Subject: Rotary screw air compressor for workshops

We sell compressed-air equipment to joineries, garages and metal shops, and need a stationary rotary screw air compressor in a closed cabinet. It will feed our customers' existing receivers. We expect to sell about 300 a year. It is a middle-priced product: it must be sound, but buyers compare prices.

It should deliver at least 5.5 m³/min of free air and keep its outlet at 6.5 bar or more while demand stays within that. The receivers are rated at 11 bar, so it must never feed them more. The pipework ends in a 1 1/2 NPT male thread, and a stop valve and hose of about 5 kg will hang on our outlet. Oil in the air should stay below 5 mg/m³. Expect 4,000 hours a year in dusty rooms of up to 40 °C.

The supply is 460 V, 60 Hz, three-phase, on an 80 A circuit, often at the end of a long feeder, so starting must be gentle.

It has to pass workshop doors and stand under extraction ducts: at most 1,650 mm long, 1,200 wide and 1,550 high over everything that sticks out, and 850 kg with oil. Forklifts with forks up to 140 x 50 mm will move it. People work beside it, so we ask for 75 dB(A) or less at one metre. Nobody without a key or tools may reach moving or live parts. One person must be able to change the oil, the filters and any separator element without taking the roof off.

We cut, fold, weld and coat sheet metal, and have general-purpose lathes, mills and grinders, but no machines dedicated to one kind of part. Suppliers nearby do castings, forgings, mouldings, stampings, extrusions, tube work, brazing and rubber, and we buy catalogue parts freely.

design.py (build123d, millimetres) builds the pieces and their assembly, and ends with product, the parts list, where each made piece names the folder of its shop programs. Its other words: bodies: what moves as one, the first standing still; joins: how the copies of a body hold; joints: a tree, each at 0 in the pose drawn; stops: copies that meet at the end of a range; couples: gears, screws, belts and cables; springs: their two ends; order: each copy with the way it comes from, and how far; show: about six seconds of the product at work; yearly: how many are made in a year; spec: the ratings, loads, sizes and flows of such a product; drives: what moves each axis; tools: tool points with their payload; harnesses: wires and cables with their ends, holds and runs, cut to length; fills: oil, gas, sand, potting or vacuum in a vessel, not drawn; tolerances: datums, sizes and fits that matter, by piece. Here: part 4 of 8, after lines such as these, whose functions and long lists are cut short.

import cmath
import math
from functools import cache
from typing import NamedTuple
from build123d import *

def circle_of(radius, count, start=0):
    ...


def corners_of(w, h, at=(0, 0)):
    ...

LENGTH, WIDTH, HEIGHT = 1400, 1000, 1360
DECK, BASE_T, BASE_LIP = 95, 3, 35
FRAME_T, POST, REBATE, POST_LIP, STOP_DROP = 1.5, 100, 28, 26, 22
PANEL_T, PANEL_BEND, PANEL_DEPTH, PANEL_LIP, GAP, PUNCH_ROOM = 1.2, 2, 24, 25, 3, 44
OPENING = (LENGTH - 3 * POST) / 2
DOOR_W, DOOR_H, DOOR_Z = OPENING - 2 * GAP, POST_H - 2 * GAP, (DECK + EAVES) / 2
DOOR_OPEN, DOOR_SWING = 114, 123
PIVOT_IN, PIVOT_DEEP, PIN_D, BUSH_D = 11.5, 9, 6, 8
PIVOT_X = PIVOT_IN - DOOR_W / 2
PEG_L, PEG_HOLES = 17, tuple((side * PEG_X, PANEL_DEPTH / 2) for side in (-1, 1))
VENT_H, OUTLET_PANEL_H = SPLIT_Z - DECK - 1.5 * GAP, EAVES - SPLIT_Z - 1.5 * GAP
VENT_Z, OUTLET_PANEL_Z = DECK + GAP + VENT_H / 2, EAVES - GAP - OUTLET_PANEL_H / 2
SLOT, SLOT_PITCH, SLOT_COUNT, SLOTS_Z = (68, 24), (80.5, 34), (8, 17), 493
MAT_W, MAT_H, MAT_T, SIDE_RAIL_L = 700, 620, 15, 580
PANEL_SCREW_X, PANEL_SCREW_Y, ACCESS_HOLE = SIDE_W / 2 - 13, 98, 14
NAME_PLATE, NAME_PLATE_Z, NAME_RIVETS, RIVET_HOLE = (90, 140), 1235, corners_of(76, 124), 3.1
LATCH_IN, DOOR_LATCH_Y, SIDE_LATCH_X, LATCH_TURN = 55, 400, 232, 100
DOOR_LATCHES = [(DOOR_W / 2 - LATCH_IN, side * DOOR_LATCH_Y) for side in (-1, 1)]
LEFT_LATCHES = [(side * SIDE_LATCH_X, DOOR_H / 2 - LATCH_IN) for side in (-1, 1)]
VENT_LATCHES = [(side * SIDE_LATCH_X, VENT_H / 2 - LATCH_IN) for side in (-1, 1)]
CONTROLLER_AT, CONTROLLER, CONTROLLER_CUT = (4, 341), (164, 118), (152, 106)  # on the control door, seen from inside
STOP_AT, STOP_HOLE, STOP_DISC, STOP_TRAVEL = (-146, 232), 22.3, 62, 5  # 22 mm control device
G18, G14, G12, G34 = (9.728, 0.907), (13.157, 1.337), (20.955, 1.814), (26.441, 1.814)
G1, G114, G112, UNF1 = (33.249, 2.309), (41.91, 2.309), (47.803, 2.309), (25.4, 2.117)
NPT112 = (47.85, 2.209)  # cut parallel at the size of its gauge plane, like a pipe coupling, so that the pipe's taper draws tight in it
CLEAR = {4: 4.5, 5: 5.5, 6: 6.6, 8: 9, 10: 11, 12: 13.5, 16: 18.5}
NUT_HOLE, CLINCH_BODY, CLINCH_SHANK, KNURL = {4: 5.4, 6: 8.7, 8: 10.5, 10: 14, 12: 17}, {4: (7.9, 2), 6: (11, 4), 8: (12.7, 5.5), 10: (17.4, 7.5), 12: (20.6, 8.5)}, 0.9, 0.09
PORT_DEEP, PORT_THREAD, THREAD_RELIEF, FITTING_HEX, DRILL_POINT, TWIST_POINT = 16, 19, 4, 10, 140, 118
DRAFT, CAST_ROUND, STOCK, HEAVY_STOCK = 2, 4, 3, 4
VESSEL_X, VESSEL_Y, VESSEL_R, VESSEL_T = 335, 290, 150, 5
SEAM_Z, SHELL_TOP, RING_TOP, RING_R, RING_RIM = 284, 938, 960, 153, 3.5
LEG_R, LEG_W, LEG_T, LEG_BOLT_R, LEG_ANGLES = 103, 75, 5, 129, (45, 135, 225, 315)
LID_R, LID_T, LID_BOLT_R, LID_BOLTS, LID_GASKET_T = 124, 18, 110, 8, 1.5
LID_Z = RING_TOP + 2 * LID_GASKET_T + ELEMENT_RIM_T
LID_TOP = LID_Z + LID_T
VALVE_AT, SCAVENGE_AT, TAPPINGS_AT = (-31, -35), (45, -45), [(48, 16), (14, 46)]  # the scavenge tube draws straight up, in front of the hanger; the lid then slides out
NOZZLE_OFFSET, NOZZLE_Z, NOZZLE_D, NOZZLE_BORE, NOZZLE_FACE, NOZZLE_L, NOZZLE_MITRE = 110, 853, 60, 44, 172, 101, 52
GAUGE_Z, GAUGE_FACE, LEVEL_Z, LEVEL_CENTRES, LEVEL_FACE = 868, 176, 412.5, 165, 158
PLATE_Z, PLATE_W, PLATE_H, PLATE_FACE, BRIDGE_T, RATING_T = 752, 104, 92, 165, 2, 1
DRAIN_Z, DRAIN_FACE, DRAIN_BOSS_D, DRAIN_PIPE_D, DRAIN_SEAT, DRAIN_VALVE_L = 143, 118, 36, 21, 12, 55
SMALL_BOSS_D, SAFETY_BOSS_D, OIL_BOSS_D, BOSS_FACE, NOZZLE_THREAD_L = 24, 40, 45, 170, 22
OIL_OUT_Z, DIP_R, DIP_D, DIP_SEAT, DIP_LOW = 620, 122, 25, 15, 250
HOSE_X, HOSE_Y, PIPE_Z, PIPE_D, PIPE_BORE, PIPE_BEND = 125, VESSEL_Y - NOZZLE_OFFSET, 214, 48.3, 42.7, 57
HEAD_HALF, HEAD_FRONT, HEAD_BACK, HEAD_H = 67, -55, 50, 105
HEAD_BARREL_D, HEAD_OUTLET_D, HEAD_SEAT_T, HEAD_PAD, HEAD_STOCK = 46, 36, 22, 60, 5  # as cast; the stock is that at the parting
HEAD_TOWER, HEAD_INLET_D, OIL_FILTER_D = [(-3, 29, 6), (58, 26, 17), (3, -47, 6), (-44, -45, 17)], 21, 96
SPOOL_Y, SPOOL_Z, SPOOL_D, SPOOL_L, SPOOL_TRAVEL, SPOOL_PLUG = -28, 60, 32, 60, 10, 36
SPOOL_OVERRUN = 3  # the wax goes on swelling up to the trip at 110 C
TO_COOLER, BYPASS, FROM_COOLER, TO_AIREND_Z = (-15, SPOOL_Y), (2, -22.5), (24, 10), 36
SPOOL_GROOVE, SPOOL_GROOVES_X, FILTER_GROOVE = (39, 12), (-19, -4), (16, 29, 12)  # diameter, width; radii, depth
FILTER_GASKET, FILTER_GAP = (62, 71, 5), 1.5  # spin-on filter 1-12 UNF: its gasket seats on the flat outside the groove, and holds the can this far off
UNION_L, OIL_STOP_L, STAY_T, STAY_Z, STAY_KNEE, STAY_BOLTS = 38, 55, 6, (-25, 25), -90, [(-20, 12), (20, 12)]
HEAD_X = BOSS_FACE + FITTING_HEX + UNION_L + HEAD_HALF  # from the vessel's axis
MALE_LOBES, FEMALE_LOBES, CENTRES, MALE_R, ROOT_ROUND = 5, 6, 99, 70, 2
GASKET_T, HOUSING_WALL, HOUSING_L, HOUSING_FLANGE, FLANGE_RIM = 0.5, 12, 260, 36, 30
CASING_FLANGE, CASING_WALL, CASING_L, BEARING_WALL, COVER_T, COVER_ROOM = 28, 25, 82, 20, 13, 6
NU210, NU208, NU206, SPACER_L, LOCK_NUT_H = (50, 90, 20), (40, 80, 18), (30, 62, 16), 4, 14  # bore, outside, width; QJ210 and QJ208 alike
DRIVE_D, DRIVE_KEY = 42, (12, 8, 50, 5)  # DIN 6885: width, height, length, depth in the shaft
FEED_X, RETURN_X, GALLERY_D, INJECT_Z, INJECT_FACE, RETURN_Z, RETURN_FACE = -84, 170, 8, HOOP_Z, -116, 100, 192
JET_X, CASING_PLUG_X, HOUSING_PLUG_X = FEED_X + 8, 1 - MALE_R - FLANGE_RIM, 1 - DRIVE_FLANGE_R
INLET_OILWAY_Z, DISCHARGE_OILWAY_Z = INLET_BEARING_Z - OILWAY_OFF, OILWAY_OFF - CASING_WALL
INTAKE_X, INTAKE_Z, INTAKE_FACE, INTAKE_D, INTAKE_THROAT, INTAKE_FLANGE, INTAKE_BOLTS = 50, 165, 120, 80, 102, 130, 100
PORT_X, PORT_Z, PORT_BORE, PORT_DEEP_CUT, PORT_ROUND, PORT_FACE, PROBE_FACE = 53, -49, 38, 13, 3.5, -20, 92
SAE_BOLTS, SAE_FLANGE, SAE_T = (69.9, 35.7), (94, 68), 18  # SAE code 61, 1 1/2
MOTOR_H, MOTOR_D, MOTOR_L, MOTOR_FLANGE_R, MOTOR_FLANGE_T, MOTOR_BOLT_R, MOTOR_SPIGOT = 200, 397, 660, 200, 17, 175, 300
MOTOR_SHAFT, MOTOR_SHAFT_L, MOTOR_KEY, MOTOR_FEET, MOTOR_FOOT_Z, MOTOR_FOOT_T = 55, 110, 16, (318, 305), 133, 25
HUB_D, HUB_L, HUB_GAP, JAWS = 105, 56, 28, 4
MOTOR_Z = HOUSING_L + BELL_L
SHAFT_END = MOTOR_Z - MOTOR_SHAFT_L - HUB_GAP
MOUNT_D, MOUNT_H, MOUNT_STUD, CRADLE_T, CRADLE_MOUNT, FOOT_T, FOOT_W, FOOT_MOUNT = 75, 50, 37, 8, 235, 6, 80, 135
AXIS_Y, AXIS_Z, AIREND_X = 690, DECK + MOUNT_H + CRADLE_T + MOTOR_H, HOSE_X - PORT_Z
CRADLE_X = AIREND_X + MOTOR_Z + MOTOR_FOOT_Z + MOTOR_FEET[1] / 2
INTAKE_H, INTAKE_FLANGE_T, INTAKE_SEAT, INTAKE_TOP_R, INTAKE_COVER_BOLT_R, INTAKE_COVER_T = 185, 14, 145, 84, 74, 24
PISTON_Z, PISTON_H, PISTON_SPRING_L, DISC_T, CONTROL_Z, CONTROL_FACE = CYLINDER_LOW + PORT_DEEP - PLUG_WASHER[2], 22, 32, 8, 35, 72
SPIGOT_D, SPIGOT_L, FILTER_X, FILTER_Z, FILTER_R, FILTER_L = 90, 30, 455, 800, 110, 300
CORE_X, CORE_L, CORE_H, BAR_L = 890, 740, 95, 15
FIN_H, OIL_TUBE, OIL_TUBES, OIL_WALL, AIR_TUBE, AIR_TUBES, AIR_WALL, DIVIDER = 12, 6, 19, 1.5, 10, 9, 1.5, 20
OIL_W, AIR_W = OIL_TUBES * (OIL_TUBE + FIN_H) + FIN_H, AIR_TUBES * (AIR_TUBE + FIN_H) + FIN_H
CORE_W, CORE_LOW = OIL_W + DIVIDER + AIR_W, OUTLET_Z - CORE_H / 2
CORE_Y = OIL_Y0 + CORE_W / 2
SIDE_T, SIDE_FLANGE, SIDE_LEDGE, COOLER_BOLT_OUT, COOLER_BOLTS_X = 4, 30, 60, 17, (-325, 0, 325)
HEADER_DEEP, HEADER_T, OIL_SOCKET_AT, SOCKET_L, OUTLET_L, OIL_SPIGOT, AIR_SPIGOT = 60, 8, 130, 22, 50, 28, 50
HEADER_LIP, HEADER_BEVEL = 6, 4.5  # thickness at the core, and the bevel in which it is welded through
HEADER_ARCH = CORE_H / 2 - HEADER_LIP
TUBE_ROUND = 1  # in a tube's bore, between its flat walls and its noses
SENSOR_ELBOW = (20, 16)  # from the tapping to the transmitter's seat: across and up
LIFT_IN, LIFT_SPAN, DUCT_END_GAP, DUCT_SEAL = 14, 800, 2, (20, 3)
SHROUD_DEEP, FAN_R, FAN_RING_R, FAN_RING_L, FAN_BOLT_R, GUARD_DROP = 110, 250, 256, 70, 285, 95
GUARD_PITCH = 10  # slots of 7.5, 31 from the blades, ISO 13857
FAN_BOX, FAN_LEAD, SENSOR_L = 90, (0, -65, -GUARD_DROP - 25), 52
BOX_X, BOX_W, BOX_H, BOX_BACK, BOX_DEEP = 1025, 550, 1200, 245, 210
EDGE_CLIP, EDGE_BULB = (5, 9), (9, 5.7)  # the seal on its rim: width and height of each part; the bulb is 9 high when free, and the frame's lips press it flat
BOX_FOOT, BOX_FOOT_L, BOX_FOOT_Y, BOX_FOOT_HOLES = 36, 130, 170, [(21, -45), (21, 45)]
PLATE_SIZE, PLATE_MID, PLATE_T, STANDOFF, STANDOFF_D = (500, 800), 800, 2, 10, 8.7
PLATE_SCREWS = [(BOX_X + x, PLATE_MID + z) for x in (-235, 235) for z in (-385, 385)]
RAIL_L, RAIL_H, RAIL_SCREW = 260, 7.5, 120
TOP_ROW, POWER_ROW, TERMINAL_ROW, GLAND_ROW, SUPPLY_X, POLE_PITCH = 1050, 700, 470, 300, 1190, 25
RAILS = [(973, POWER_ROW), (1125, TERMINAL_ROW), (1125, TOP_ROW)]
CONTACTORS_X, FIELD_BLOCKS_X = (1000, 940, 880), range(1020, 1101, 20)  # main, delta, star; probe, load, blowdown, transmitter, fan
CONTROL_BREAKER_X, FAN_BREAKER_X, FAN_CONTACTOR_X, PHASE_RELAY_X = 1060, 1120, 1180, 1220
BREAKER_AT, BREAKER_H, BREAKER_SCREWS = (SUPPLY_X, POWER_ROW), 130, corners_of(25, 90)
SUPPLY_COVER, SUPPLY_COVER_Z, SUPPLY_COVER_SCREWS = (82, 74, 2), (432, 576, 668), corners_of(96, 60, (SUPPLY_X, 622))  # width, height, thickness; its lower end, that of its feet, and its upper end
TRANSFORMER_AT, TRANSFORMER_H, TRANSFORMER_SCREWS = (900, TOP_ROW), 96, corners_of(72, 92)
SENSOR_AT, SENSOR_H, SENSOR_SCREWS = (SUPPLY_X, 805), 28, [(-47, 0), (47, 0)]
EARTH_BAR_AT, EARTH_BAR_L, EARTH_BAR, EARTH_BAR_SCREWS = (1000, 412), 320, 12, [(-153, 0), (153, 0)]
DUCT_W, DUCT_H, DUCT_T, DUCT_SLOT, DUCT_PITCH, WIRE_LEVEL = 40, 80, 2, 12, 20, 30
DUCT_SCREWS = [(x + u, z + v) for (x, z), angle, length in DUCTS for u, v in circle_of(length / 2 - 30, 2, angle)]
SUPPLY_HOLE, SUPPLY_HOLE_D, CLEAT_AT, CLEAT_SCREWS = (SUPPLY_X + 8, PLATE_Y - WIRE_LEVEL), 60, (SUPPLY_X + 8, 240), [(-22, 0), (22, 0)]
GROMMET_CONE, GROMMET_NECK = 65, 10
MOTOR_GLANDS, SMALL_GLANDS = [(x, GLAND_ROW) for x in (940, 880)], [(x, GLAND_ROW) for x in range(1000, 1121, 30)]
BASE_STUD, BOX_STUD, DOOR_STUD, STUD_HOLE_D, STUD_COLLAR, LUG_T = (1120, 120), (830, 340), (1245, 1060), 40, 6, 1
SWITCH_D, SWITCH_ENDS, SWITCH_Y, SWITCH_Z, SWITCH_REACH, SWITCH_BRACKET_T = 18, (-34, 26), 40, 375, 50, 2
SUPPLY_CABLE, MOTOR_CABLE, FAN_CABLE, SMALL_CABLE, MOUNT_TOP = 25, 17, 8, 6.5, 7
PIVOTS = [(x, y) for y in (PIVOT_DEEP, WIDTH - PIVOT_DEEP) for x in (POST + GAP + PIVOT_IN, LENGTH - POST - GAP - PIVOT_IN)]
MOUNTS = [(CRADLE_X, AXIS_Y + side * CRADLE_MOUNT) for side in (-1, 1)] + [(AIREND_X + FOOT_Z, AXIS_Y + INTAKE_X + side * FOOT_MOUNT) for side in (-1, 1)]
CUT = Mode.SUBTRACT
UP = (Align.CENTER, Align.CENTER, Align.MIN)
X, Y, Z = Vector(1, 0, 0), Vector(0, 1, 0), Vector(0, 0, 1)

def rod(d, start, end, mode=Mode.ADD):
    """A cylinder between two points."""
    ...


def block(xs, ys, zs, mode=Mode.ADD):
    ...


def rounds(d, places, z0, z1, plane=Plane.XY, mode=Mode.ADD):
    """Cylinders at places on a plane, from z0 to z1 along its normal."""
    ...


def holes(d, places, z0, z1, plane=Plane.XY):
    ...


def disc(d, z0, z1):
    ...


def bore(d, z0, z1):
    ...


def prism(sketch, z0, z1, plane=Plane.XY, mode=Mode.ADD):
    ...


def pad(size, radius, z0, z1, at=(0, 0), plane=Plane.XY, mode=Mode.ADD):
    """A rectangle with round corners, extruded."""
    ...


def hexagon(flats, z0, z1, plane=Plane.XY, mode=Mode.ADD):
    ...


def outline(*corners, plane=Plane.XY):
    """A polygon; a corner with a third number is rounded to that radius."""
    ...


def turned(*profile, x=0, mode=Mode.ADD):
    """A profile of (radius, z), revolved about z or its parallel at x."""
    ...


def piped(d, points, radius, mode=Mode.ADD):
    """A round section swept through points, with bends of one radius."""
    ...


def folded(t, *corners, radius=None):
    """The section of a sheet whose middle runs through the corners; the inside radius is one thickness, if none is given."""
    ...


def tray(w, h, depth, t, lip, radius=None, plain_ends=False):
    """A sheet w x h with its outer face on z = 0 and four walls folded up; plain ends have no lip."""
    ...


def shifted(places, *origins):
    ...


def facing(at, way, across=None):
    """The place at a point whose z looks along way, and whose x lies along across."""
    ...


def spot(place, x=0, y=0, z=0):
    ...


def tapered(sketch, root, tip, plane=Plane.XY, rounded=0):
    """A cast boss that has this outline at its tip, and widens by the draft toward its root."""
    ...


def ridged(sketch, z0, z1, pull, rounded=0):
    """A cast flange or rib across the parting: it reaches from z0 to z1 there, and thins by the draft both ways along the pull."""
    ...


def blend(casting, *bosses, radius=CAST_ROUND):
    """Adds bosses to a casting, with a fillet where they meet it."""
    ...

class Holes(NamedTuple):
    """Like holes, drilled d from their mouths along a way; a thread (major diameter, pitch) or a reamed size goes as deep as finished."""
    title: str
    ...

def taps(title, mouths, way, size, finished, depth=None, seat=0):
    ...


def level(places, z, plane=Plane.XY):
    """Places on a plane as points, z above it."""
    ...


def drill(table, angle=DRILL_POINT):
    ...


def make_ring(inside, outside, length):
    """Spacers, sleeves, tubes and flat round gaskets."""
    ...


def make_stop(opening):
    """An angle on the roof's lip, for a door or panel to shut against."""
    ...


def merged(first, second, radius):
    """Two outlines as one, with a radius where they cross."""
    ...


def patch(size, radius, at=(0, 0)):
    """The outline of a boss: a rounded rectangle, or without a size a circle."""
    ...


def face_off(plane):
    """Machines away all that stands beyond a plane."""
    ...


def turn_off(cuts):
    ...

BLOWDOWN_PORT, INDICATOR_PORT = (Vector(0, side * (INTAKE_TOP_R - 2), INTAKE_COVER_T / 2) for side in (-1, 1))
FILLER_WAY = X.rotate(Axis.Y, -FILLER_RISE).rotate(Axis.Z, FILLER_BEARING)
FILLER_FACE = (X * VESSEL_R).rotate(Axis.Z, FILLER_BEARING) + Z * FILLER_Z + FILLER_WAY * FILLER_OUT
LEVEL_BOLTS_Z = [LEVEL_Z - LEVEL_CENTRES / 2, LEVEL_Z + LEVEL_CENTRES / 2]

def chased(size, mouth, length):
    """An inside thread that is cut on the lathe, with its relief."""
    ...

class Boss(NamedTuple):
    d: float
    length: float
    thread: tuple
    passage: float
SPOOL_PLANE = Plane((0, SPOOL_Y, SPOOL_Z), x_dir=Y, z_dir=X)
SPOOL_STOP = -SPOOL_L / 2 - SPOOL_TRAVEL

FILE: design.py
HEAD_HOLES = [
    taps("inlet", level([(0, 0)], -HEAD_HALF, SPOOL_PLANE), X, G1, PORT_THREAD, PORT_THREAD + 3.5),
    Holes("inlet passage", level([(0, 0)], PORT_THREAD - HEAD_HALF, SPOOL_PLANE), X, HEAD_INLET_D, 12),
    taps("cooler ports", level([TO_COOLER, FROM_COOLER], HEAD_H), -Z, G34, PORT_THREAD, PORT_THREAD + 3),
    Holes("to the cooler", level([TO_COOLER], HEAD_H - PORT_THREAD), -Z, 15, HEAD_H - PORT_THREAD - SPOOL_Z - 10),
    Holes("from the cooler", level([FROM_COOLER], HEAD_H - PORT_THREAD), -Z, 16, HEAD_H - PORT_THREAD - FILTER_GROOVE[2] + 4),
    Holes("bypass", level([BYPASS], FILTER_GROOVE[2]), Z, 11, SPOOL_Z - FILTER_GROOVE[2] - 10),
    taps("filter spigot", [(0, 0, 0)], Z, UNF1, PORT_THREAD),
    Holes("clean oil", [(0, 0, PORT_THREAD)], Z, 18, TO_AIREND_Z + 9 - PORT_THREAD),
    taps("outlet", [(0, HEAD_BACK, TO_AIREND_Z)], -Y, G34, PORT_THREAD),
    Holes("to the airend", [(0, HEAD_BACK - PORT_THREAD, TO_AIREND_Z)], -Y, 16, HEAD_BACK - PORT_THREAD - 2),
    taps("thermostat plug", level([(0, 0)], HEAD_HALF, SPOOL_PLANE), -X, SPOOL_PLUG, PORT_THREAD),
    taps("stay bolts", [(x, HEAD_FRONT, z) for x, z in STAY_BOLTS], Y, 8, 16),
]
HEAD_FACES = [Plane(at, z_dir=at) for at in ((HEAD_HALF, 0, 0), (-HEAD_HALF, 0, 0), (0, HEAD_FRONT, 0), (0, HEAD_BACK, 0), (0, 0, HEAD_H))] + [-Plane.XY]


def filter_head_pattern():
    """The outside as cast; it parts across the thermostat's barrel. A slanted tower on the filter's seat holds the ways to and from the cooler."""
    front, half = HEAD_FRONT - STOCK, HEAD_PAD / 2
    seat = merged(patch(None, OIL_FILTER_D / 2), outline((0, front - 1), (half, front, 5), (half, 0), (-half, 0), (-half, front, 5)), 10)
    with BuildSketch() as outlet:
        SlotCenterPoint((0, 8), (0, 0), HEAD_OUTLET_D)
    with BuildPart() as casting:
        add(ridged(outline(*HEAD_TOWER), 2, HEAD_H + HEAD_STOCK, X))
        blend(casting, ridged(seat, -HEAD_STOCK, HEAD_SEAT_T, X), radius=3)
        blend(casting, *[tapered(patch(None, HEAD_BARREL_D / 2), 0, side * (HEAD_HALF + STOCK), SPOOL_PLANE) for side in (1, -1)], radius=3)
        blend(casting, Plane((0, 0, TO_AIREND_Z), X, Y) * ridged(outlet.sketch, -14, HEAD_BACK + STOCK + 1, X), radius=3)
    return casting.part


def make_filter_head():
    """Oil enters along the sleeve, leaves it by one groove for the filter or by the other for the cooler, and returns up the filter's spigot."""
    inner, outer, deep = FILTER_GROOVE
    with BuildPart() as head:
        add(filter_head_pattern())
        for plane in HEAD_FACES:
            face_off(plane)
        holes(SPOOL_D, [(0, 0)], SPOOL_STOP, HEAD_HALF, SPOOL_PLANE)
        for x in SPOOL_GROOVES_X:
            holes(SPOOL_GROOVE[0], [(0, 0)], x, x + SPOOL_GROOVE[1], SPOOL_PLANE)
        turn_off([((inner, 0), (outer, deep))])
        drill(HEAD_HOLES)
    return head.part


def make_head_stay():
    """Cranked to stand square on the shell, it carries the filter head; its slots let the union draw the head up."""
    middle, axis = HEAD_FRONT - STAY_T / 2, Vector(-HEAD_X, SPOOL_Y)
    root = axis + (Vector(STAY_KNEE, middle) - axis).normalized() * VESSEL_R
    with BuildPart() as stay:
        prism(folded(STAY_T, (root.X, root.Y), (STAY_KNEE, middle), (STAY_BOLTS[1][0] + 18, middle)), *STAY_Z)
        with BuildSketch(Plane.XZ.offset(-HEAD_FRONT)):
            with Locations(*STAY_BOLTS):
                SlotCenterToCenter(6, CLEAR[8])
        extrude(amount=STAY_T, mode=CUT)
    return stay.part


WAX_D, WAX_PITCH, WAX_CUP_D, SLEEVE_END = 12, 1, 10.5, 8
SLEEVE_HOLES = [*[Holes("port", [(*at, 0)], -Vector(at).normalized(), 10, 4) for at in circle_of(SPOOL_D / 2, 6, 30)],
                Holes("balance holes", level(circle_of(10.5, 2), SPOOL_L / 2), -Z, 2, SLEEVE_END + 1)]


def make_thermostat_sleeve():
    half, mouth, r = SPOOL_L / 2, SPOOL_OVERRUN - SPOOL_L / 2, SPOOL_D / 2 - 0.04
    with BuildPart() as sleeve:
        turned((13.5, mouth), (r - 0.5, mouth), (r, mouth + 1), (r, half - 0.5), (r - 0.5, half), (WAX_D / 2, half), (WAX_D / 2, half - SLEEVE_END), (13.5, half - SLEEVE_END))
        drill(SLEEVE_HOLES)
    return sleeve.part


def make_wax_element():
    """It is screwed into the sleeve's end, with its cup in the oil stream."""
    half, cup = SPOOL_L / 2, WAX_CUP_D / 2
    with BuildPart() as element:
        turned((0, 0), (cup, 0, 1), (cup, half), (4.5, half), (4.5, half + 16), (0, half + 16))
        disc(WAX_D, half - SLEEVE_END, half)
        hexagon(14, half, half + 4)
        bore(4.06, half - 5, half + 16)
    return element.part


def make_oil_filter():
    with BuildPart() as can:
        disc(OIL_FILTER_D, -210, -FILTER_GAP)
        fillet(can.edges().group_by(Axis.Z)[0], 10)
        turned((16, -8), (46, -8), (46, -198), (16, -198), mode=CUT)
        turn_off([((FILTER_GASKET[0] / 2, -FILTER_GASKET[2]), (FILTER_GASKET[1] / 2, 0))])
        holes(8, circle_of(sum(FILTER_GROOVE[:2]) / 2, 8), -8, 0)
        bore(20, -190, 0)
        bore(UNF1[0], -PORT_DEEP - 2, 0)
        for z in (-60, -110, -160):
            rod(10, (-20, 0, z), (20, 0, z), CUT)
    return can.part


# ======== Lines. A size is (thread, bore, across flats, outside of the braid, an elbow's leg)
DN15, DN19, DN25, DN32, DN40 = (G12, 13, 24, 20, 0), (G34, 17, 32, 26, 28), (G1, 22, 41, 33, 0), (G114, 30, 50, 40, 42), (G112, 38, 55, 48, 38)
UNION_NUT_Z, BRAID_Z, FERRULE_L, SWIVEL_NUT_H, SWIVEL_LEG = 808, (354, 643), 33, 24, 54


@cache
def make_nipple(size, deep=PORT_DEEP):
    (thread, _), passage, flats, _, _ = size
    with BuildPart() as nipple:
        disc(thread, -deep, FITTING_HEX + deep)
        hexagon(flats, 0, FITTING_HEX)
        bore(passage, -deep, FITTING_HEX + deep)
    return nipple.part


def make_adaptor(size, length):
    """A swivel nut on z = 0 and a stud at the other end: a union or, with a sprung poppet inside, a check valve"""
    (thread, _), passage, flats, _, _ = size
    with BuildPart() as adaptor:
        disc(thread, 0, length + PORT_DEEP)
        disc(flats - 2, 0, length)
        hexagon(flats, 0, SWIVEL_NUT_H)
        hexagon(flats, length - FITTING_HEX, length)
        bore(thread, 0, PORT_DEEP)
        bore(passage, 0, length + PORT_DEEP)
    return adaptor.part


@cache
def make_elbow(size, reach=None):
    """A male elbow: one stud goes into a port along -z, the other takes a hose along +x."""
    (thread, _), passage, _, _, leg = size
    reach, body = reach or leg, round(thread) + 4
    path = [(0, 0, 0), (0, 0, leg), (reach, 0, leg)]
    with BuildPart() as elbow:
        piped(body, path, body / 2 + 1)
        disc(thread, -PORT_DEEP, 0)
        rod(thread, path[-1], (reach + PORT_DEEP, 0, leg))
        piped(passage, [(0, 0, -PORT_DEEP), path[1], (reach + PORT_DEEP, 0, leg)], body / 2 + 1, CUT)
    return elbow.part


def make_swivel_elbow(size):
    """Its nut on z = 0 draws it onto a nipple, so the elbow itself never turns; its stud takes a hose along +x"""
    (thread, _), passage, flats, _, leg = size
    body, path, tip = round(thread) + 4, [(0, 0, 0), (0, 0, SWIVEL_LEG), (leg, 0, SWIVEL_LEG)], (leg + PORT_DEEP, 0, SWIVEL_LEG)
    with BuildPart() as elbow:
        piped(body, path, body / 2 + 1)
        hexagon(flats, 0, SWIVEL_NUT_H)
        rod(thread, path[-1], tip)
        piped(passage, [*path[:2], tip], body / 2 + 1, CUT)
        bore(thread, 0, PORT_DEEP)
    return elbow.part


def hose_ends(route):
    """Where a hose's nuts lie from its first point, looking into the hose."""
    return [Plane(end - route[0], z_dir=inner - end) for end, inner in ((route[0], route[1]), (route[-1], route[-2]))]


def make_hose(size, route, radius):
    """A braided hose with a crimped ferrule and a swivel nut at each end"""
    (thread, _), passage, flats, outside, _ = size
    path = [point - route[0] for point in route]
    with BuildPart() as hose:
        piped(outside, path, radius)
        for end in hose_ends(route):
            hexagon(flats, 0, SWIVEL_NUT_H, end)
            rounds(outside + 5, [(0, 0)], 28, 58, end)
            holes(thread, [(0, 0)], 0, PORT_DEEP, end)
        piped(passage, path, radius, CUT)
    return hose.part


def make_discharge_hose():
    """A braided metal hose with a union nut above and a weld end below; the nut's rim lies on z = 0."""
    low, high, end, r = BRAID_Z[0] - UNION_NUT_Z, BRAID_Z[1] - UNION_NUT_Z, PIPE_Z + PIPE_BEND - UNION_NUT_Z, PIPE_D / 2
    with BuildPart() as hose:
        disc(PIPE_D, end, -30)
        hexagon(DN40[2], -34, 0)
        for z in (low - FERRULE_L, high):
            turned((0, z), (r + 2, z), (r + 3.5, z + 2), (r + 3.5, z + FERRULE_L - 2), (r + 2, z + FERRULE_L), (0, z + FERRULE_L))
        rounds(10, circle_of(r - 2.5, 14), low, high)  # the braid's ribs
        bore(DN40[1], end, 0)
        bore(G112[0], -PORT_DEEP, 0)
    return hose.part


def make_weld_elbow():
    with BuildPart() as elbow:
        with BuildSketch():
            Circle(PIPE_D / 2)
            Circle(PIPE_BORE / 2, mode=CUT)
        revolve(axis=Axis((0, PIPE_BEND, 0), X), revolution_arc=90)
    return elbow.part


def make_discharge_pipe():
    return make_ring(PIPE_BORE, PIPE_D, AXIS_Y + PORT_FACE - SAE_T + FLANGE_SOCKET[1] - HOSE_Y - PIPE_BEND)


FLANGE_ROUND, FLANGE_SOCKET, FLANGE_GROOVE = 14, (PIPE_D + 0.2, 6), (22.5, 26.5, 2.3)  # the O-ring's groove: radii, depth
FLANGE_HOLES = [Holes("screws", level(corners_of(*SAE_BOLTS), SAE_T), -Z, CLEAR[12], SAE_T + 1)]


def make_discharge_flange():
    inner, outer, deep = FLANGE_GROOVE
    with BuildPart() as flange:
        pad(SAE_FLANGE, FLANGE_ROUND, 0, SAE_T)
        bore(PORT_BORE, 0, SAE_T)
        bore(FLANGE_SOCKET[0], SAE_T - FLANGE_SOCKET[1], SAE_T)
        turn_off([((inner, 0), (outer, deep))])
        drill(FLANGE_HOLES)
    return flange.part


def make_sensor(probe):
    """A pressure transmitter or, with a probe, a thermometer, G1/4"""
    with BuildPart() as sensor:
        disc(G14[0], -10, 0)
        hexagon(22, 0, 10)
        disc(21, 10, 42)
        disc(12, 42, SENSOR_L)  # M12 socket
        if probe:
            disc(6, -probe, 0)
    return sensor.part


def make_sensor_elbow():
    """G1/4, stud to socket: it lays the transmitter flat under the roof, and drains back into the header"""
    reach, rise = SENSOR_ELBOW
    side = Plane.YZ.shift_origin((0, 0, rise))
    with BuildPart() as elbow:
        disc(G14[0], -10, 0)
        pad((19, 19), 3, 0, rise + 10)
        rounds(18, [(0, 0)], 0, reach, side)
        bore(7, -10, rise + 4)
        holes(6, [(0, 0)], 0, reach, side)
        holes(G14[0], [(0, 0)], reach - 13, reach, side)
    return elbow.part


# ======== Cooler and fan. The core's pieces run along x, are stacked along y and stand on z = 0
@cache
def make_cooler_tube(height, wall):
    """A flat extrusion. Its noses are as thick as the headers' lips, which are welded through onto them."""
    with BuildPart() as tube:
        with BuildSketch(Plane.YZ):
            with Locations((height / 2, CORE_H / 2)):
                Rectangle(height, CORE_H)
                RectangleRounded(height - 2 * wall, CORE_H - 2 * HEADER_LIP, TUBE_ROUND, mode=CUT)
        extrude(amount=CORE_L / 2, both=True)
    return tube.part


@cache
def make_fins(sizes):
    """A strip folded to a square wave along x."""
    (t, pitch, height, count, length), near, far = sizes, [], []
    for k in range(count):
        x, way = (k - (count - 1) / 2) * pitch, -1 if k % 2 else 1
        ends = k in (0, count - 1)
        near += [(x - way * t / 2, y) for y in (0 if ends else t, height)[::way]]
        far += [(x + way * t / 2, y) for y in (0, height - t)[::way]]
    with BuildPart() as fin:
        with BuildSketch():
            Polygon(*far, *near[::-1], align=None)
        extrude(amount=length)
    return fin.part


@cache
def make_offset_fins(sizes, strips):
    """Every second strip stands half a pitch aside, between the same edges."""
    t, pitch, height, count, length = sizes
    step, edge = length / strips, ((count - 1) * pitch + t) / 2
    plain = make_fins((t, pitch, height, count, step))
    with BuildPart() as offset:
        add(Pos(pitch / 2, 0) * plain)
        block((-edge, pitch / 2 - edge), (0, t), (0, step))
        block((edge, edge + pitch), (0, height), (0, step), CUT)
    with BuildPart() as fin:
        add([Pos(0, 0, k * step) * (plain if k % 2 else offset.part) for k in range(strips)])
    return fin.part


@cache
def make_cooler_bar():
    with BuildPart() as bar:
        block((-BAR_L / 2, BAR_L / 2), (0, FIN_H), (0, CORE_H))
    return bar.part


def make_cooler_divider():
    with BuildPart() as divider:
        block((-CORE_L / 2, CORE_L / 2), (0, DIVIDER), (0, CORE_H))
        block((-CORE_L / 2, CORE_L / 2), (2, DIVIDER - 2), (2, CORE_H - 2), CUT)
    return divider.part


@cache
def make_cooler_side():
    """The brazed core's outer plate."""
    with BuildPart() as side:
        block((-CORE_L / 2, CORE_L / 2), (0, SIDE_T), (0, CORE_H))
    return side.part


SIDE_HOLES = [Holes("bolts", [(x, COOLER_BOLT_OUT, 0) for x in COOLER_BOLTS_X], Z, CLEAR[8], SIDE_T + 1)]


@cache
def make_cooler_flange():
    """Welded on after brazing: each side has one for the shroud and one for the hanger."""
    with BuildPart() as flange:
        block((-CORE_L / 2, CORE_L / 2), (SIDE_T, SIDE_FLANGE), (0, SIDE_T))
        drill(SIDE_HOLES)
    return flange.part


def header_channel(width):
    """Open toward the core at x = 0; a cap closes each end. It is arched inside, so that the pressure pulls on the welds and hardly bends them:
    21 MPa at their roots at 13 bar, and a range of 11 between idling and load."""
    length, spring_line = (HEADER_T - width / 2, width / 2 - HEADER_T), HEADER_DEEP - HEADER_T - HEADER_ARCH
    floor = [(0, HEADER_BEVEL), (HEADER_BEVEL, 0), (HEADER_DEEP, 0)]
    prism(outline(*floor, *[(x, CORE_H - z) for x, z in floor[::-1]]), *length, Plane.XZ)
    with BuildSketch() as room:
        with Locations((0, CORE_H / 2)):
            SlotCenterToCenter(2 * spring_line, 2 * HEADER_ARCH)
    prism(room.sketch, *length, Plane.XZ, CUT)


@cache
def make_oil_header():
    with BuildPart() as header:
        header_channel(OIL_W)
        holes(OIL_SPIGOT, [(HEADER_DEEP / 2, OIL_SOCKET_AT)], 0, CORE_H / 2)
    return header.part


@cache
def make_air_header():
    with BuildPart() as header:
        header_channel(AIR_W)
        holes(AIR_SPIGOT, [(0, CORE_H / 2)], 0, HEADER_DEEP, Plane.YZ)
    return header.part


LINE_PORT = Vector(HEADER_DEEP / 2 + 10, 75, CORE_H)
OUTLET_HEADER_HOLES = [taps("line pressure", [LINE_PORT], -Z, G14, 14, 28)]


def make_outlet_header():
    """The line pressure is read through its top, clear of the condensate and of all welds."""
    with BuildPart() as header:
        add(make_air_header())
        drill(OUTLET_HEADER_HOLES)
    return header.part


@cache
def make_header_cap():
    with BuildPart() as cap:
        block((0, HEADER_DEEP), (-HEADER_T / 2, HEADER_T / 2), (0, CORE_H))
    return cap.part


OIL_SOCKET_SIZES, AIR_SOCKET_SIZES, OUTLET_SIZES = Boss(40, SOCKET_L, G34, OIL_SPIGOT - 8), Boss(60, SOCKET_L, G114, AIR_SPIGOT - 12), Boss(70, OUTLET_L, NPT112, AIR_SPIGOT - 8)
OUTLET_THREAD_L, SOCKET_THREAD_L = 24, PORT_DEEP + 2  # the outlet takes a 1 1/2 NPT pipe


@cache
def make_socket(sizes, spigot, deep=SOCKET_THREAD_L):
    """It stands on a header's wall at z = 0."""
    d, length, size, passage = sizes
    with BuildPart() as socket:
        turned((passage / 2, -HEADER_T), (spigot / 2 - 0.05, -HEADER_T), (spigot / 2 - 0.05, 0), (d / 2, 0), (d / 2, length - 1), (d / 2 - 1, length), (passage / 2, length))
        chased(size, length, deep)
    return socket.part


def make_shroud():
    wide = CORE_W + 2 * FRAME_T
    with BuildPart() as shroud:
        tray(CORE_L - 2 * SIDE_FLANGE, wide, SHROUD_DEEP, FRAME_T, FRAME_T - SIDE_FLANGE)
        bore(2 * FAN_RING_R, 0, FRAME_T)
        holes(NUT_HOLE[8], circle_of(FAN_BOLT_R, 4, 45), 0, FRAME_T)
        holes(CLEAR[8], [(x, side * (CORE_W / 2 + COOLER_BOLT_OUT)) for x in COOLER_BOLTS_X for side in (-1, 1)], 0, SHROUD_DEEP)
    return shroud.part


def make_fan_ring():
    return make_ring(2 * FAN_RING_R, 2 * (FAN_RING_R + FRAME_T), FAN_RING_L)


def make_fan_guard():
    """The guard carries the stator, on four arms that reach up to z = 0."""
    low, rim = -GUARD_DROP, FAN_RING_R + 8
    with BuildPart() as guard:
        with BuildSketch(Plane.XZ):
            with Locations(*[(r, low + 3) for r in range(rim, 60, -GUARD_PITCH)], *[(rim, low + 3 + k * GUARD_PITCH) for k in (1, 2)]):
                Rectangle(2.5, 2.5)
        revolve(axis=Axis.Z)
        for angle in LEG_ANGLES:
            prism(folded(4, (40, low), (rim + 2, low), (rim + 2, -2), (FAN_BOLT_R + 12, -2)), -10, 10, Plane.XZ.rotated((0, 0, angle)))
        disc(130, low - 2, low + 18)
        pad((FAN_BOX, FAN_BOX), 8, low - 40, low)  # terminal box, and its gland
        rod(19, (0, 0, FAN_LEAD[2]), FAN_LEAD)
        disc(30, low, low + 80)
        holes(CLEAR[8], circle_of(FAN_BOLT_R, 4, 45), -4, 0)
    return guard.part


def make_fan_wheel():
    """The motor's outer rotor with five blades, which lift the air as it turns about +z."""
    low = 19 - GUARD_DROP
    with BuildPart() as blade:
        for radius, chord, slope in ((50, 70, 42), (FAN_R - 12, 150, 20)):
            with BuildSketch(Plane.YZ.offset(radius)):
                Rectangle(chord, 2.5, rotation=-slope)
        loft()
    with BuildPart() as wheel:
        disc(138, low, low + 100)
        fillet(wheel.edges().group_by(Axis.Z)[-1], 12)
        with Locations((0, 0, -FAN_RING_L / 2)), PolarLocations(0, 5):
            add(blade.part)
        bore(30.1, low, 80.1 - GUARD_DROP)
    return wheel.part


# ======== Electrical box. Its pieces have their backs on z = 0, and y is up
BOX_MID = DECK + BOX_H / 2
RAIL_SCREWS = shifted([(-RAIL_SCREW, 0), (RAIL_SCREW, 0)], *RAILS)
DEVICE_SCREWS = shifted(TRANSFORMER_SCREWS, TRANSFORMER_AT) + shifted(SENSOR_SCREWS, SENSOR_AT) + DUCT_SCREWS
PLATE_NUTS = RAIL_SCREWS + DEVICE_SCREWS + shifted(BREAKER_SCREWS, BREAKER_AT) + shifted(EARTH_BAR_SCREWS, EARTH_BAR_AT) + SUPPLY_COVER_SCREWS


class Tier(NamedTuple):
    """A row of wire entries; its level is above the plate."""
    ways: int
    pitch: float
    entry: float
    level: float = WIRE_LEVEL


class Device(NamedTuple):
    w: float
    h: float
    depth: float
    nose: float
    shoulder: float
    tiers: tuple = ()


POLES, WINDINGS, SENSOR_LEADS = Tier(3, POLE_PITCH, 8), Tier(4, 7.5, 4), Tier(4, 5, 3.5, 10)
FRONT_POLES, REAR_POLES, COIL_WAYS = Tier(3, 17.5, 8, 78), Tier(3, 17.5, 8, 48), Tier(4, 8, 4, 22)
CONTACTOR, FAN_CONTACTOR = Device(55, 114, 130, 68, 91, (FRONT_POLES, REAR_POLES, COIL_WAYS)), Device(45, 58, 73, 35, 51, (Tier(5, 8.5, 5),))
FAN_BREAKER, CONTROL_BREAKER = Device(45, 89, 78, 45, 44, (Tier(3, 14, 7),)), Device(35.6, 85, 68, 45, 44, (Tier(2, 17.8, 7),))
PHASE_RELAY, END_STOP = Device(22.5, 85, 68, 45, 44, (Tier(3, 7, 4),)), Device(8, 44, 32, 20, 24)
SUPPLY_BLOCK, FIELD_BLOCK = Device(75, 60, 60, 30, 45, (POLES,)), Device(19.8, 48, 42, 24, 32, (Tier(4, 5, 3.5),))
ROW_ENDS = [(CONTACTORS_X[-1], CONTACTOR, CONTACTORS_X[0], CONTACTOR), (FIELD_BLOCKS_X[0], FIELD_BLOCK, SUPPLY_X, SUPPLY_BLOCK), (CONTROL_BREAKER_X, CONTROL_BREAKER, PHASE_RELAY_X, PHASE_RELAY)]
END_STOPS = [(x + side * (device.w + END_STOP.w) / 2, z) for (_, z), row in zip(RAILS, ROW_ENDS) for side, x, device in ((-1, *row[:2]), (1, *row[2:]))]


def ways_of(tier):
    return [(k - (tier.ways - 1) / 2) * tier.pitch for k in range(tier.ways)]


def entries(tier, h, sides=(-1, 1)):
    """Where the wires go into the upper and the lower face."""
    for side in sides:
        holes(tier.entry, [(x, tier.level) for x in ways_of(tier)], -side * h / 2, -side * (h / 2 - 9), Plane.XZ)


def make_electrical_box():
    centre = (-BOX_X, -BOX_MID)
    with BuildPart() as box:
        tray(BOX_W, BOX_H, BOX_DEEP, PANEL_T, 0)
        for d, places in ((STANDOFF_D, PLATE_SCREWS), (NUT_HOLE[6], shifted(CLEAT_SCREWS, CLEAT_AT)), (32.5, MOTOR_GLANDS), (16.5, SMALL_GLANDS)):
            holes(d, shifted(places, centre), 0, PANEL_T)
        for d, (x, y) in ((SUPPLY_HOLE_D, SUPPLY_HOLE), (STUD_HOLE_D, BASE_STUD)):
            holes(d, [(x - BOX_X, BOX_BACK - y)], 0, BOX_H / 2, Plane.XZ)
    return box.part


def make_box_seal():
    """Pushed on the rim, up one side, across the top and down the other; it shuts the box against the posts and the door's stop."""
    def band(width, foot):
        x, y, low = (BOX_W - PANEL_T) / 2, (BOX_H - PANEL_T) / 2, foot - BOX_H / 2
        outer, inner = ([(x + off, low), (x + off, y + off), (-x - off, y + off), (-x - off, low)] for off in (width / 2, -width / 2))
        return outline(*outer, *inner[::-1])

    with BuildPart() as seal:
        prism(band(EDGE_BULB[0], 0), BOX_DEEP, BOX_DEEP + EDGE_BULB[1])
        prism(band(EDGE_CLIP[0], 2 * PANEL_T), BOX_DEEP - EDGE_CLIP[1], BOX_DEEP)
        prism(band(PANEL_T - 0.1, 0), 0, BOX_DEEP, mode=CUT)
    return seal.part


def make_door_sill():
    """The control door's lower seal shuts on it; it fills the opening between the posts' lips."""
    return make_stop(OPENING + 1.5)


@cache
def make_box_foot():
    with BuildPart() as foot:
        prism(folded(BASE_T, (BASE_T / 2, 2 * BOX_FOOT), (BASE_T / 2, BASE_T / 2), (BOX_FOOT, BASE_T / 2)), -BOX_FOOT_L / 2, BOX_FOOT_L / 2, Plane.XZ)
        holes(CLEAR[8], BOX_FOOT_HOLES, 0, BASE_T)
    return foot.part


def make_mounting_plate():
    with BuildPart() as plate:
        pad(PLATE_SIZE, 5, 0, PLATE_T)
        for d, places in ((CLEAR[6], PLATE_SCREWS), (NUT_HOLE[4], PLATE_NUTS)):
            holes(d, shifted(places, (-BOX_X, -PLATE_MID)), 0, PLATE_T)
    return plate.part


@cache
def make_din_rail():
    """Top hat 35 x 7.5."""
    half = [(13.5, 0), (13.5, RAIL_H - 1), (17.5, RAIL_H - 1), (17.5, RAIL_H), (12.5, RAIL_H), (12.5, 1)]
    with BuildPart() as rail:
        with BuildSketch(Plane.YZ):
            Polygon(*half, *[(-y, z) for y, z in half[::-1]], align=None)
        extrude(amount=RAIL_L / 2, both=True)
        holes(CLEAR[4], [(-RAIL_SCREW, 0), (RAIL_SCREW, 0)], 0, 1)
    return rail.part


@cache
def make_rail_device(sizes):
    """A contactor, breaker, relay, terminal block or end stop, whose lips take a rail of 35."""
    w, h, depth, nose, shoulder, tiers = sizes
    with BuildPart() as device:
        block((-w / 2, w / 2), (-h / 2, h / 2), (2, RAIL_H + shoulder))
        block((-w / 2, w / 2), (-nose / 2, nose / 2), (RAIL_H + shoulder, RAIL_H + depth))
        block((-w, w), (-17, 17), (0, RAIL_H), CUT)
        block((-w, w), (-17.6, 17.6), (RAIL_H - 1.1, RAIL_H), CUT)
        for tier in tiers:
            entries(tier, h)
        for tier in tiers[:1]:  # the clamps' screws
            holes(min(7, tier.entry), [(x, side * (h + nose) / 4) for x in ways_of(tier) for side in (-1, 1)], RAIL_H + shoulder - 5, RAIL_H + shoulder)
    return device.part


def make_main_breaker():
    with BuildPart() as breaker:
        block((-38, 38), (-BREAKER_H / 2, BREAKER_H / 2), (0, 70))
        block((-22, 22), (-25, 25), (70, 76))
        block((-6, 6), (0, 14), (76, 92))
        holes(5.4, BREAKER_SCREWS, 0, 70)
        holes(9, BREAKER_SCREWS, 25, 70)
        holes(10, [(x, y) for x in ways_of(POLES) for y in (-57, 57)], 40, 70)
        entries(POLES, BREAKER_H)
    return breaker.part


def make_breaker_lock():
    """Clipped round the breaker's nose; when the toggle is down, a padlock through both ears keeps it there."""
    with BuildPart() as lock:
        block((-24, 24), (-27, 27), (71, 79))
        block((-22, 22), (-25, 25), (71, 76), CUT)
        block((-8, 8), (-17, 17), (76, 79), CUT)
        for side in (-1, 1):
            block((side * 9, side * 12), (-2, 12), (76, 97))
        holes(7, [(5, 88)], -13, 13, Plane.YZ)
    return lock.part


def make_supply_cover():
    """It stands over the clamps that stay live when the main breaker is off. Its walls end above the rail and its stop, and its feet beside the duct."""
    (wide, high, t), (low, foot, top) = SUPPLY_COVER, SUPPLY_COVER_Z
    wall, half = (wide - t) / 2, (top - low) / 2
    with BuildPart() as cover:
        prism(folded(t, (-wall - 13, t / 2), (-wall, t / 2), (-wall, high - t / 2), (wall, high - t / 2), (wall, t / 2), (wall + 13, t / 2)), -half, half, Plane.XZ)
        block((-wide, wide), (-half, foot - low - half), (0, 42), CUT)
        holes(CLEAR[4], shifted(SUPPLY_COVER_SCREWS, (-SUPPLY_X, -(low + top) / 2)), 0, t)
    return cover.part


def make_transformer():
    with BuildPart() as transformer:
        block((-48, 48), (-54, 54), (0, 2))
        block((-48, 48), (-22, 22), (2, 84))
        pad((62, 76), 10, 18, 68)
        block((-18, 18), (-TRANSFORMER_H / 2, TRANSFORMER_H / 2), (WINDINGS.level - 8, WINDINGS.level + 12))
        entries(WINDINGS, TRANSFORMER_H)
        holes(CLEAR[4], TRANSFORMER_SCREWS, 0, 2)
    return transformer.part

def make_current_sensor():
    with BuildPart() as sensor:
        pad((106, 16), 3, 0, 2)
        pad((80, SENSOR_H), 2, 0, 50)
        holes(14, [(x, POLES.level) for x in ways_of(POLES)], -SENSOR_H, SENSOR_H, Plane.XZ)
        entries(SENSOR_LEADS, SENSOR_H, [1])
        holes(CLEAR[4], SENSOR_SCREWS, 0, 2)
    return sensor.part


def make_earth_bar():
    """Each way has a hole across the bar, and a screw that clamps one wire; small ways lie between the large ones."""
    with BuildPart() as bar:
        Box(EARTH_BAR_L, EARTH_BAR, EARTH_BAR, align=UP)
        for tier in (Tier(15, DUCT_PITCH, 8), Tier(14, DUCT_PITCH, 5)):
            holes(tier.entry, [(x, EARTH_BAR / 2) for x in ways_of(tier)], -EARTH_BAR, EARTH_BAR, Plane.XZ)
            rounds(tier.entry, [(x, 0) for x in ways_of(tier)], EARTH_BAR, EARTH_BAR + 3)
        holes(CLEAR[4], EARTH_BAR_SCREWS, 0, EARTH_BAR)
    return bar.part


@cache
def make_wire_duct(length, branches=()):
    """Along x. The fingers are broken out where ducts or cables branch off, and the cover snaps into their groove."""
    with BuildPart() as duct:
        Box(length, DUCT_W, DUCT_H, align=UP)
        block((-length, length), (DUCT_T - DUCT_W / 2, DUCT_W / 2 - DUCT_T), (DUCT_T, DUCT_H), CUT)
        with Locations((0, 0, 6)), GridLocations(DUCT_PITCH, 0, length // DUCT_PITCH - 1, 1):
            Box(DUCT_SLOT, DUCT_W, DUCT_H, align=UP, mode=CUT)
        for x in branches:
            block((x - DUCT_W / 2 - 2, x + DUCT_W / 2 + 2), (-DUCT_W, 0), (6, DUCT_H), CUT)
        block((-length, length), (1.4 - DUCT_W / 2, DUCT_W / 2 - 1.4), (DUCT_H - 5.1, DUCT_H - 2.9), CUT)
        holes(CLEAR[4], circle_of(length / 2 - 30, 2), 0, DUCT_T)
    return duct.part


@cache
def make_duct_cover(length):
    wall = DUCT_W / 2 - DUCT_T
    half = [(DUCT_W / 2, 1.5), (DUCT_W / 2, 0), (wall, 0), (wall, -3), (wall + 0.5, -3), (wall, -5), (wall - 1.2, -5), (wall - 1.2, 0)]
    with BuildPart() as cover:
        with BuildSketch(Plane.YZ):
            Polygon(*[(-y, z) for y, z in half], *half[::-1], align=None)
        extrude(amount=length / 2, both=True)
    return cover.part


def make_supply_grommet():
    """Its cone leaves room for the cable's bend, and its neck grips the sheath."""
    r, neck, top = SUPPLY_HOLE_D / 2, SUPPLY_CABLE / 2, GROMMET_CONE + GROMMET_NECK
    with BuildPart() as grommet:
        turned((r - 2, -3), (r + 4, -3), (r + 4, 0), (r, 0), (r, PANEL_T), (r + 4, PANEL_T), (r + 4, PANEL_T + 3), (r, PANEL_T + 3),
               (neck + 2, GROMMET_CONE), (neck + 2, top), (neck, top), (neck, GROMMET_CONE), (r - 2, PANEL_T + 3))
    return grommet.part


def make_cleat(low, high):
    """One jaw of the supply cable's cleat; the cable lies along y."""
    with BuildPart() as jaw:
        pad((60, 30), 4, low, high)
        holes(SUPPLY_CABLE, [(0, 0)], -15, 15, Plane.XZ)
        holes(CLEAR[6], CLEAT_SCREWS, low, high)
    return jaw.part


@cache
def make_earth_stud():
    """A weld stud M6 with a collar, which the lug lies on."""
    with BuildPart() as stud:
        disc(14, 0, STUD_COLLAR)
        disc(6, STUD_COLLAR, STUD_COLLAR + 12)
    return stud.part


def make_switch_bracket():
    t = SWITCH_BRACKET_T
    with BuildPart() as bracket:
        prism(folded(t, (t / 2 - SWITCH_REACH, 35), (t / 2 - SWITCH_REACH, t / 2), (20, t / 2)), -20, 20, Plane.XZ)
        bore(SWITCH_D + 0.5, 0, t)
    return bracket.part


def make_door_switch():
    """An inductive switch, which senses the shut door's sheet."""
    with BuildPart() as switch:
        disc(SWITCH_D, *SWITCH_ENDS)
        chamfer(switch.edges().filter_by(GeomType.CIRCLE), 0.5)
    return switch.part


@cache
def make_tie_mount():
    """The bundle lies along x on its bridge."""
    with BuildPart() as mount:
        pad((28, 28), 3, 0, 2)
        block((-6, 6), (-4, 4), (2, MOUNT_TOP))
        block((-3, 3), (-4, 4), (2, MOUNT_TOP - 2), CUT)
    return mount.part


@cache
def make_gland(thread, cable):
    with BuildPart() as gland:
        turned((0, -10), (thread / 2, -10), (thread / 2, 0.7 * thread + 8), (cable / 2 + 1, 0.7 * thread + 12), (0, 0.7 * thread + 12))
        hexagon(thread + 5, 0, 5)
        hexagon(thread + 4, 10, 0.7 * thread + 6)
        bore(cable, -10, thread + 12)
    return gland.part


# ======== Places
FLIP = Rot(X=180)
# Doors: front left (open), front right, rear left, rear right. Hand is 1 where a door opens about +z; its own y is then up
HANDS = [-1, 1, 1, -1]
DOORS = [Pos(x, y, DOOR_Z) * Rot(Z=hand * swing) * facing((0, 0, 0), inward, across) * Pos(-PIVOT_X, 0, -PIVOT_DEEP)
         for (x, y), hand, swing, inward, across in zip(PIVOTS, HANDS, (DOOR_OPEN, 0, 0, 0), (Y, Y, -Y, -Y), (X, -X, X, -X))]
CONTROL_DOOR, LINED_DOORS = DOORS[1], [DOORS[0], *DOORS[2:]]
LEFT_PANEL, VENT_PANEL = facing((0, WIDTH / 2, DOOR_Z), X, Y), facing((LENGTH, WIDTH / 2, VENT_Z), -X, -Y)
OUTLET_PANEL = facing((LENGTH, WIDTH / 2, OUTLET_PANEL_Z), -X, -Y)
MAT = VENT_PANEL * Pos(0, SLOTS_Z - VENT_Z, PANEL_T)
MAT_RAILS = [MAT * Rot(Z=angle) * Pos(0, MAT_H / 2) for angle in (0, 180)]
PANELS = [(LEFT_PANEL, DOOR_H), (VENT_PANEL, VENT_H)]
DOOR_ANGLES, PANEL_ANGLES = ([leaf * Rot(Z=turn) * Pos(0, PANEL_T - height / 2) for leaf, height in leaves for turn in (0, 180)] for leaves in ([(door, DOOR_H) for door in DOORS], PANELS))
PANEL_SCREWS = [OUTLET_PANEL * Pos(x, y, REBATE) for x, y in corners_of(2 * PANEL_SCREW_X, 2 * PANEL_SCREW_Y)]
PIN_SEATS = [door * facing((PIVOT_X, end * hand * (DOOR_H / 2 - PANEL_T), PIVOT_DEEP), Y * -end * hand, X) for door, hand in zip(DOORS, HANDS) for end in (-1, 1)]
PEG_SEATS = [panel * facing((x, 2 * PANEL_T - height / 2, z), Y, X) for panel, height in PANELS for x, z in PEG_HOLES]
# A latch: its place with y up, the way it turns to open, its cam's angle when shut, and how far it is turned
LATCHES = [(door * Pos(at) * Rot(Z=90 - 90 * hand), hand, 90 - 90 * hand, turn) for door, hand, turn in zip(DOORS, HANDS, (LATCH_TURN, 0, 0, 0)) for at in DOOR_LATCHES]
LATCHES += [(panel * Pos(at), 1, 90, 0) for panel, places in ((LEFT_PANEL, LEFT_LATCHES), (VENT_PANEL, VENT_LATCHES)) for at in places]
DISPLAY = CONTROL_DOOR * Pos(CONTROLLER_AT)
NAME_PLACE = facing((LENGTH, WIDTH - POST / 2, NAME_PLATE_Z), X, Y)
EXHAUST = Pos(CORE_X, CORE_Y, HEIGHT)
DUCT_ENDS = [facing((CORE_X + side * (CORE_L / 2 + 1), CORE_Y, CORE_LOW + CORE_H + DUCT_END_GAP), Y * -side, X * side) for side in (-1, 1)]
STOP_BUTTON = CONTROL_DOOR * Pos(*STOP_AT, -1) * Rot(Y=180)

AIREND = facing((AIREND_X, AXIS_Y, AXIS_Z), X, Y)
FEMALE = AIREND * Pos(CENTRES, 0)
MOTOR = AIREND * Pos(0, 0, MOTOR_Z) * Rot(Y=180)
HUB_SCREWS = [(DRIVE_D / 2 + 3, SHAFT_END - HUB_L / 2), (MOTOR_SHAFT / 2 + 4, SHAFT_END + HUB_GAP + HUB_L / 2)]
OILWAYS = [(HOUSING_PLUG_X, INLET_OILWAY_Z), (CASING_PLUG_X, DISCHARGE_OILWAY_Z)]
MOTOR_BOLTS = [AIREND * Pos(x, y, MOTOR_Z) for x, y in circle_of(MOTOR_BOLT_R, 4, 45)]
FOOT_BOLTS = [Pos(x, y, DECK + MOUNT_H) for x, y in corners_of(*MOTOR_FEET[::-1], (CRADLE_X, AXIS_Y))]
MOUNT_STUDS = [Pos(x, y, DECK + MOUNT_H + t) for (x, y), t in zip(MOUNTS, (CRADLE_T, CRADLE_T, FOOT_T, FOOT_T))]
SEAL_COVER = AIREND * Pos(0, 0, HOUSING_L + GASKET_T)
END_COVER = AIREND * Pos(0, 0, -CASING_L - GASKET_T)
MALE_STACK, FEMALE_STACK = ([rotor * Pos(0, 0, -CASING_WALL - z) for z in (width, width + SPACER_L, 2 * width + SPACER_L)] for rotor, width in ((AIREND, NU210[2]), (FEMALE, NU208[2])))
DISCHARGE = facing((HOSE_X, AXIS_Y + PORT_FACE, PIPE_Z), -Y, X)
PROBE = facing((HOSE_X, AXIS_Y + PROBE_FACE, PIPE_Z), Y, X)
SCAVENGE_PORT = AIREND * facing((RETURN_FACE, 0, RETURN_Z), X, Y)
INTAKE = Pos(spot(AIREND, INTAKE_X, INTAKE_FACE + GASKET_T, INTAKE_Z))
INTAKE_COVER = INTAKE * Pos(0, 0, INTAKE_H)
LOAD_VALVE = INTAKE * facing((0, -CONTROL_FACE, CONTROL_Z), -Y, X)
BLOWDOWN_VALVE = INTAKE_COVER * facing(BLOWDOWN_PORT, -Y, X)
AIR_FILTER = facing((FILTER_X, AXIS_Y + INTAKE_X, FILTER_Z), X, Y)

VESSEL = Pos(VESSEL_X, VESSEL_Y)
NOZZLE = VESSEL * facing((-NOZZLE_FACE, -NOZZLE_OFFSET, NOZZLE_Z), -X, -Y)
GAUGE = VESSEL * facing((0, -GAUGE_FACE, GAUGE_Z), -Y, X)
LEVEL = VESSEL * facing((0, -LEVEL_FACE, LEVEL_Z), -Y, X)
LEVEL_BOLTS = [LEVEL * Pos(0, z - LEVEL_Z) for z in LEVEL_BOLTS_Z]
BRIDGE = VESSEL * facing((0, -PLATE_FACE, PLATE_Z), -Y, X)
FILLER = VESSEL * facing(FILLER_FACE, FILLER_WAY)
SAFETY = VESSEL * facing((0, BOSS_FACE, GAUGE_Z), Y, X)
OIL_OUT = VESSEL * facing((BOSS_FACE, 0, OIL_OUT_Z), X, -Z)
DRAIN = VESSEL * facing((0, -DRAIN_FACE, DRAIN_Z), -Y, X)
DRAIN_VALVE = facing(spot(DRAIN, z=FITTING_HEX + DRAIN_VALVE_L / 2), Z, -Y)
LID_GASKETS = [VESSEL * Pos(0, 0, z) for z in (RING_TOP, LID_Z - LID_GASKET_T)]
VALVE = VESSEL * Pos(*VALVE_AT, LID_TOP)
SCAVENGE = VESSEL * Pos(*SCAVENGE_AT, LID_TOP)
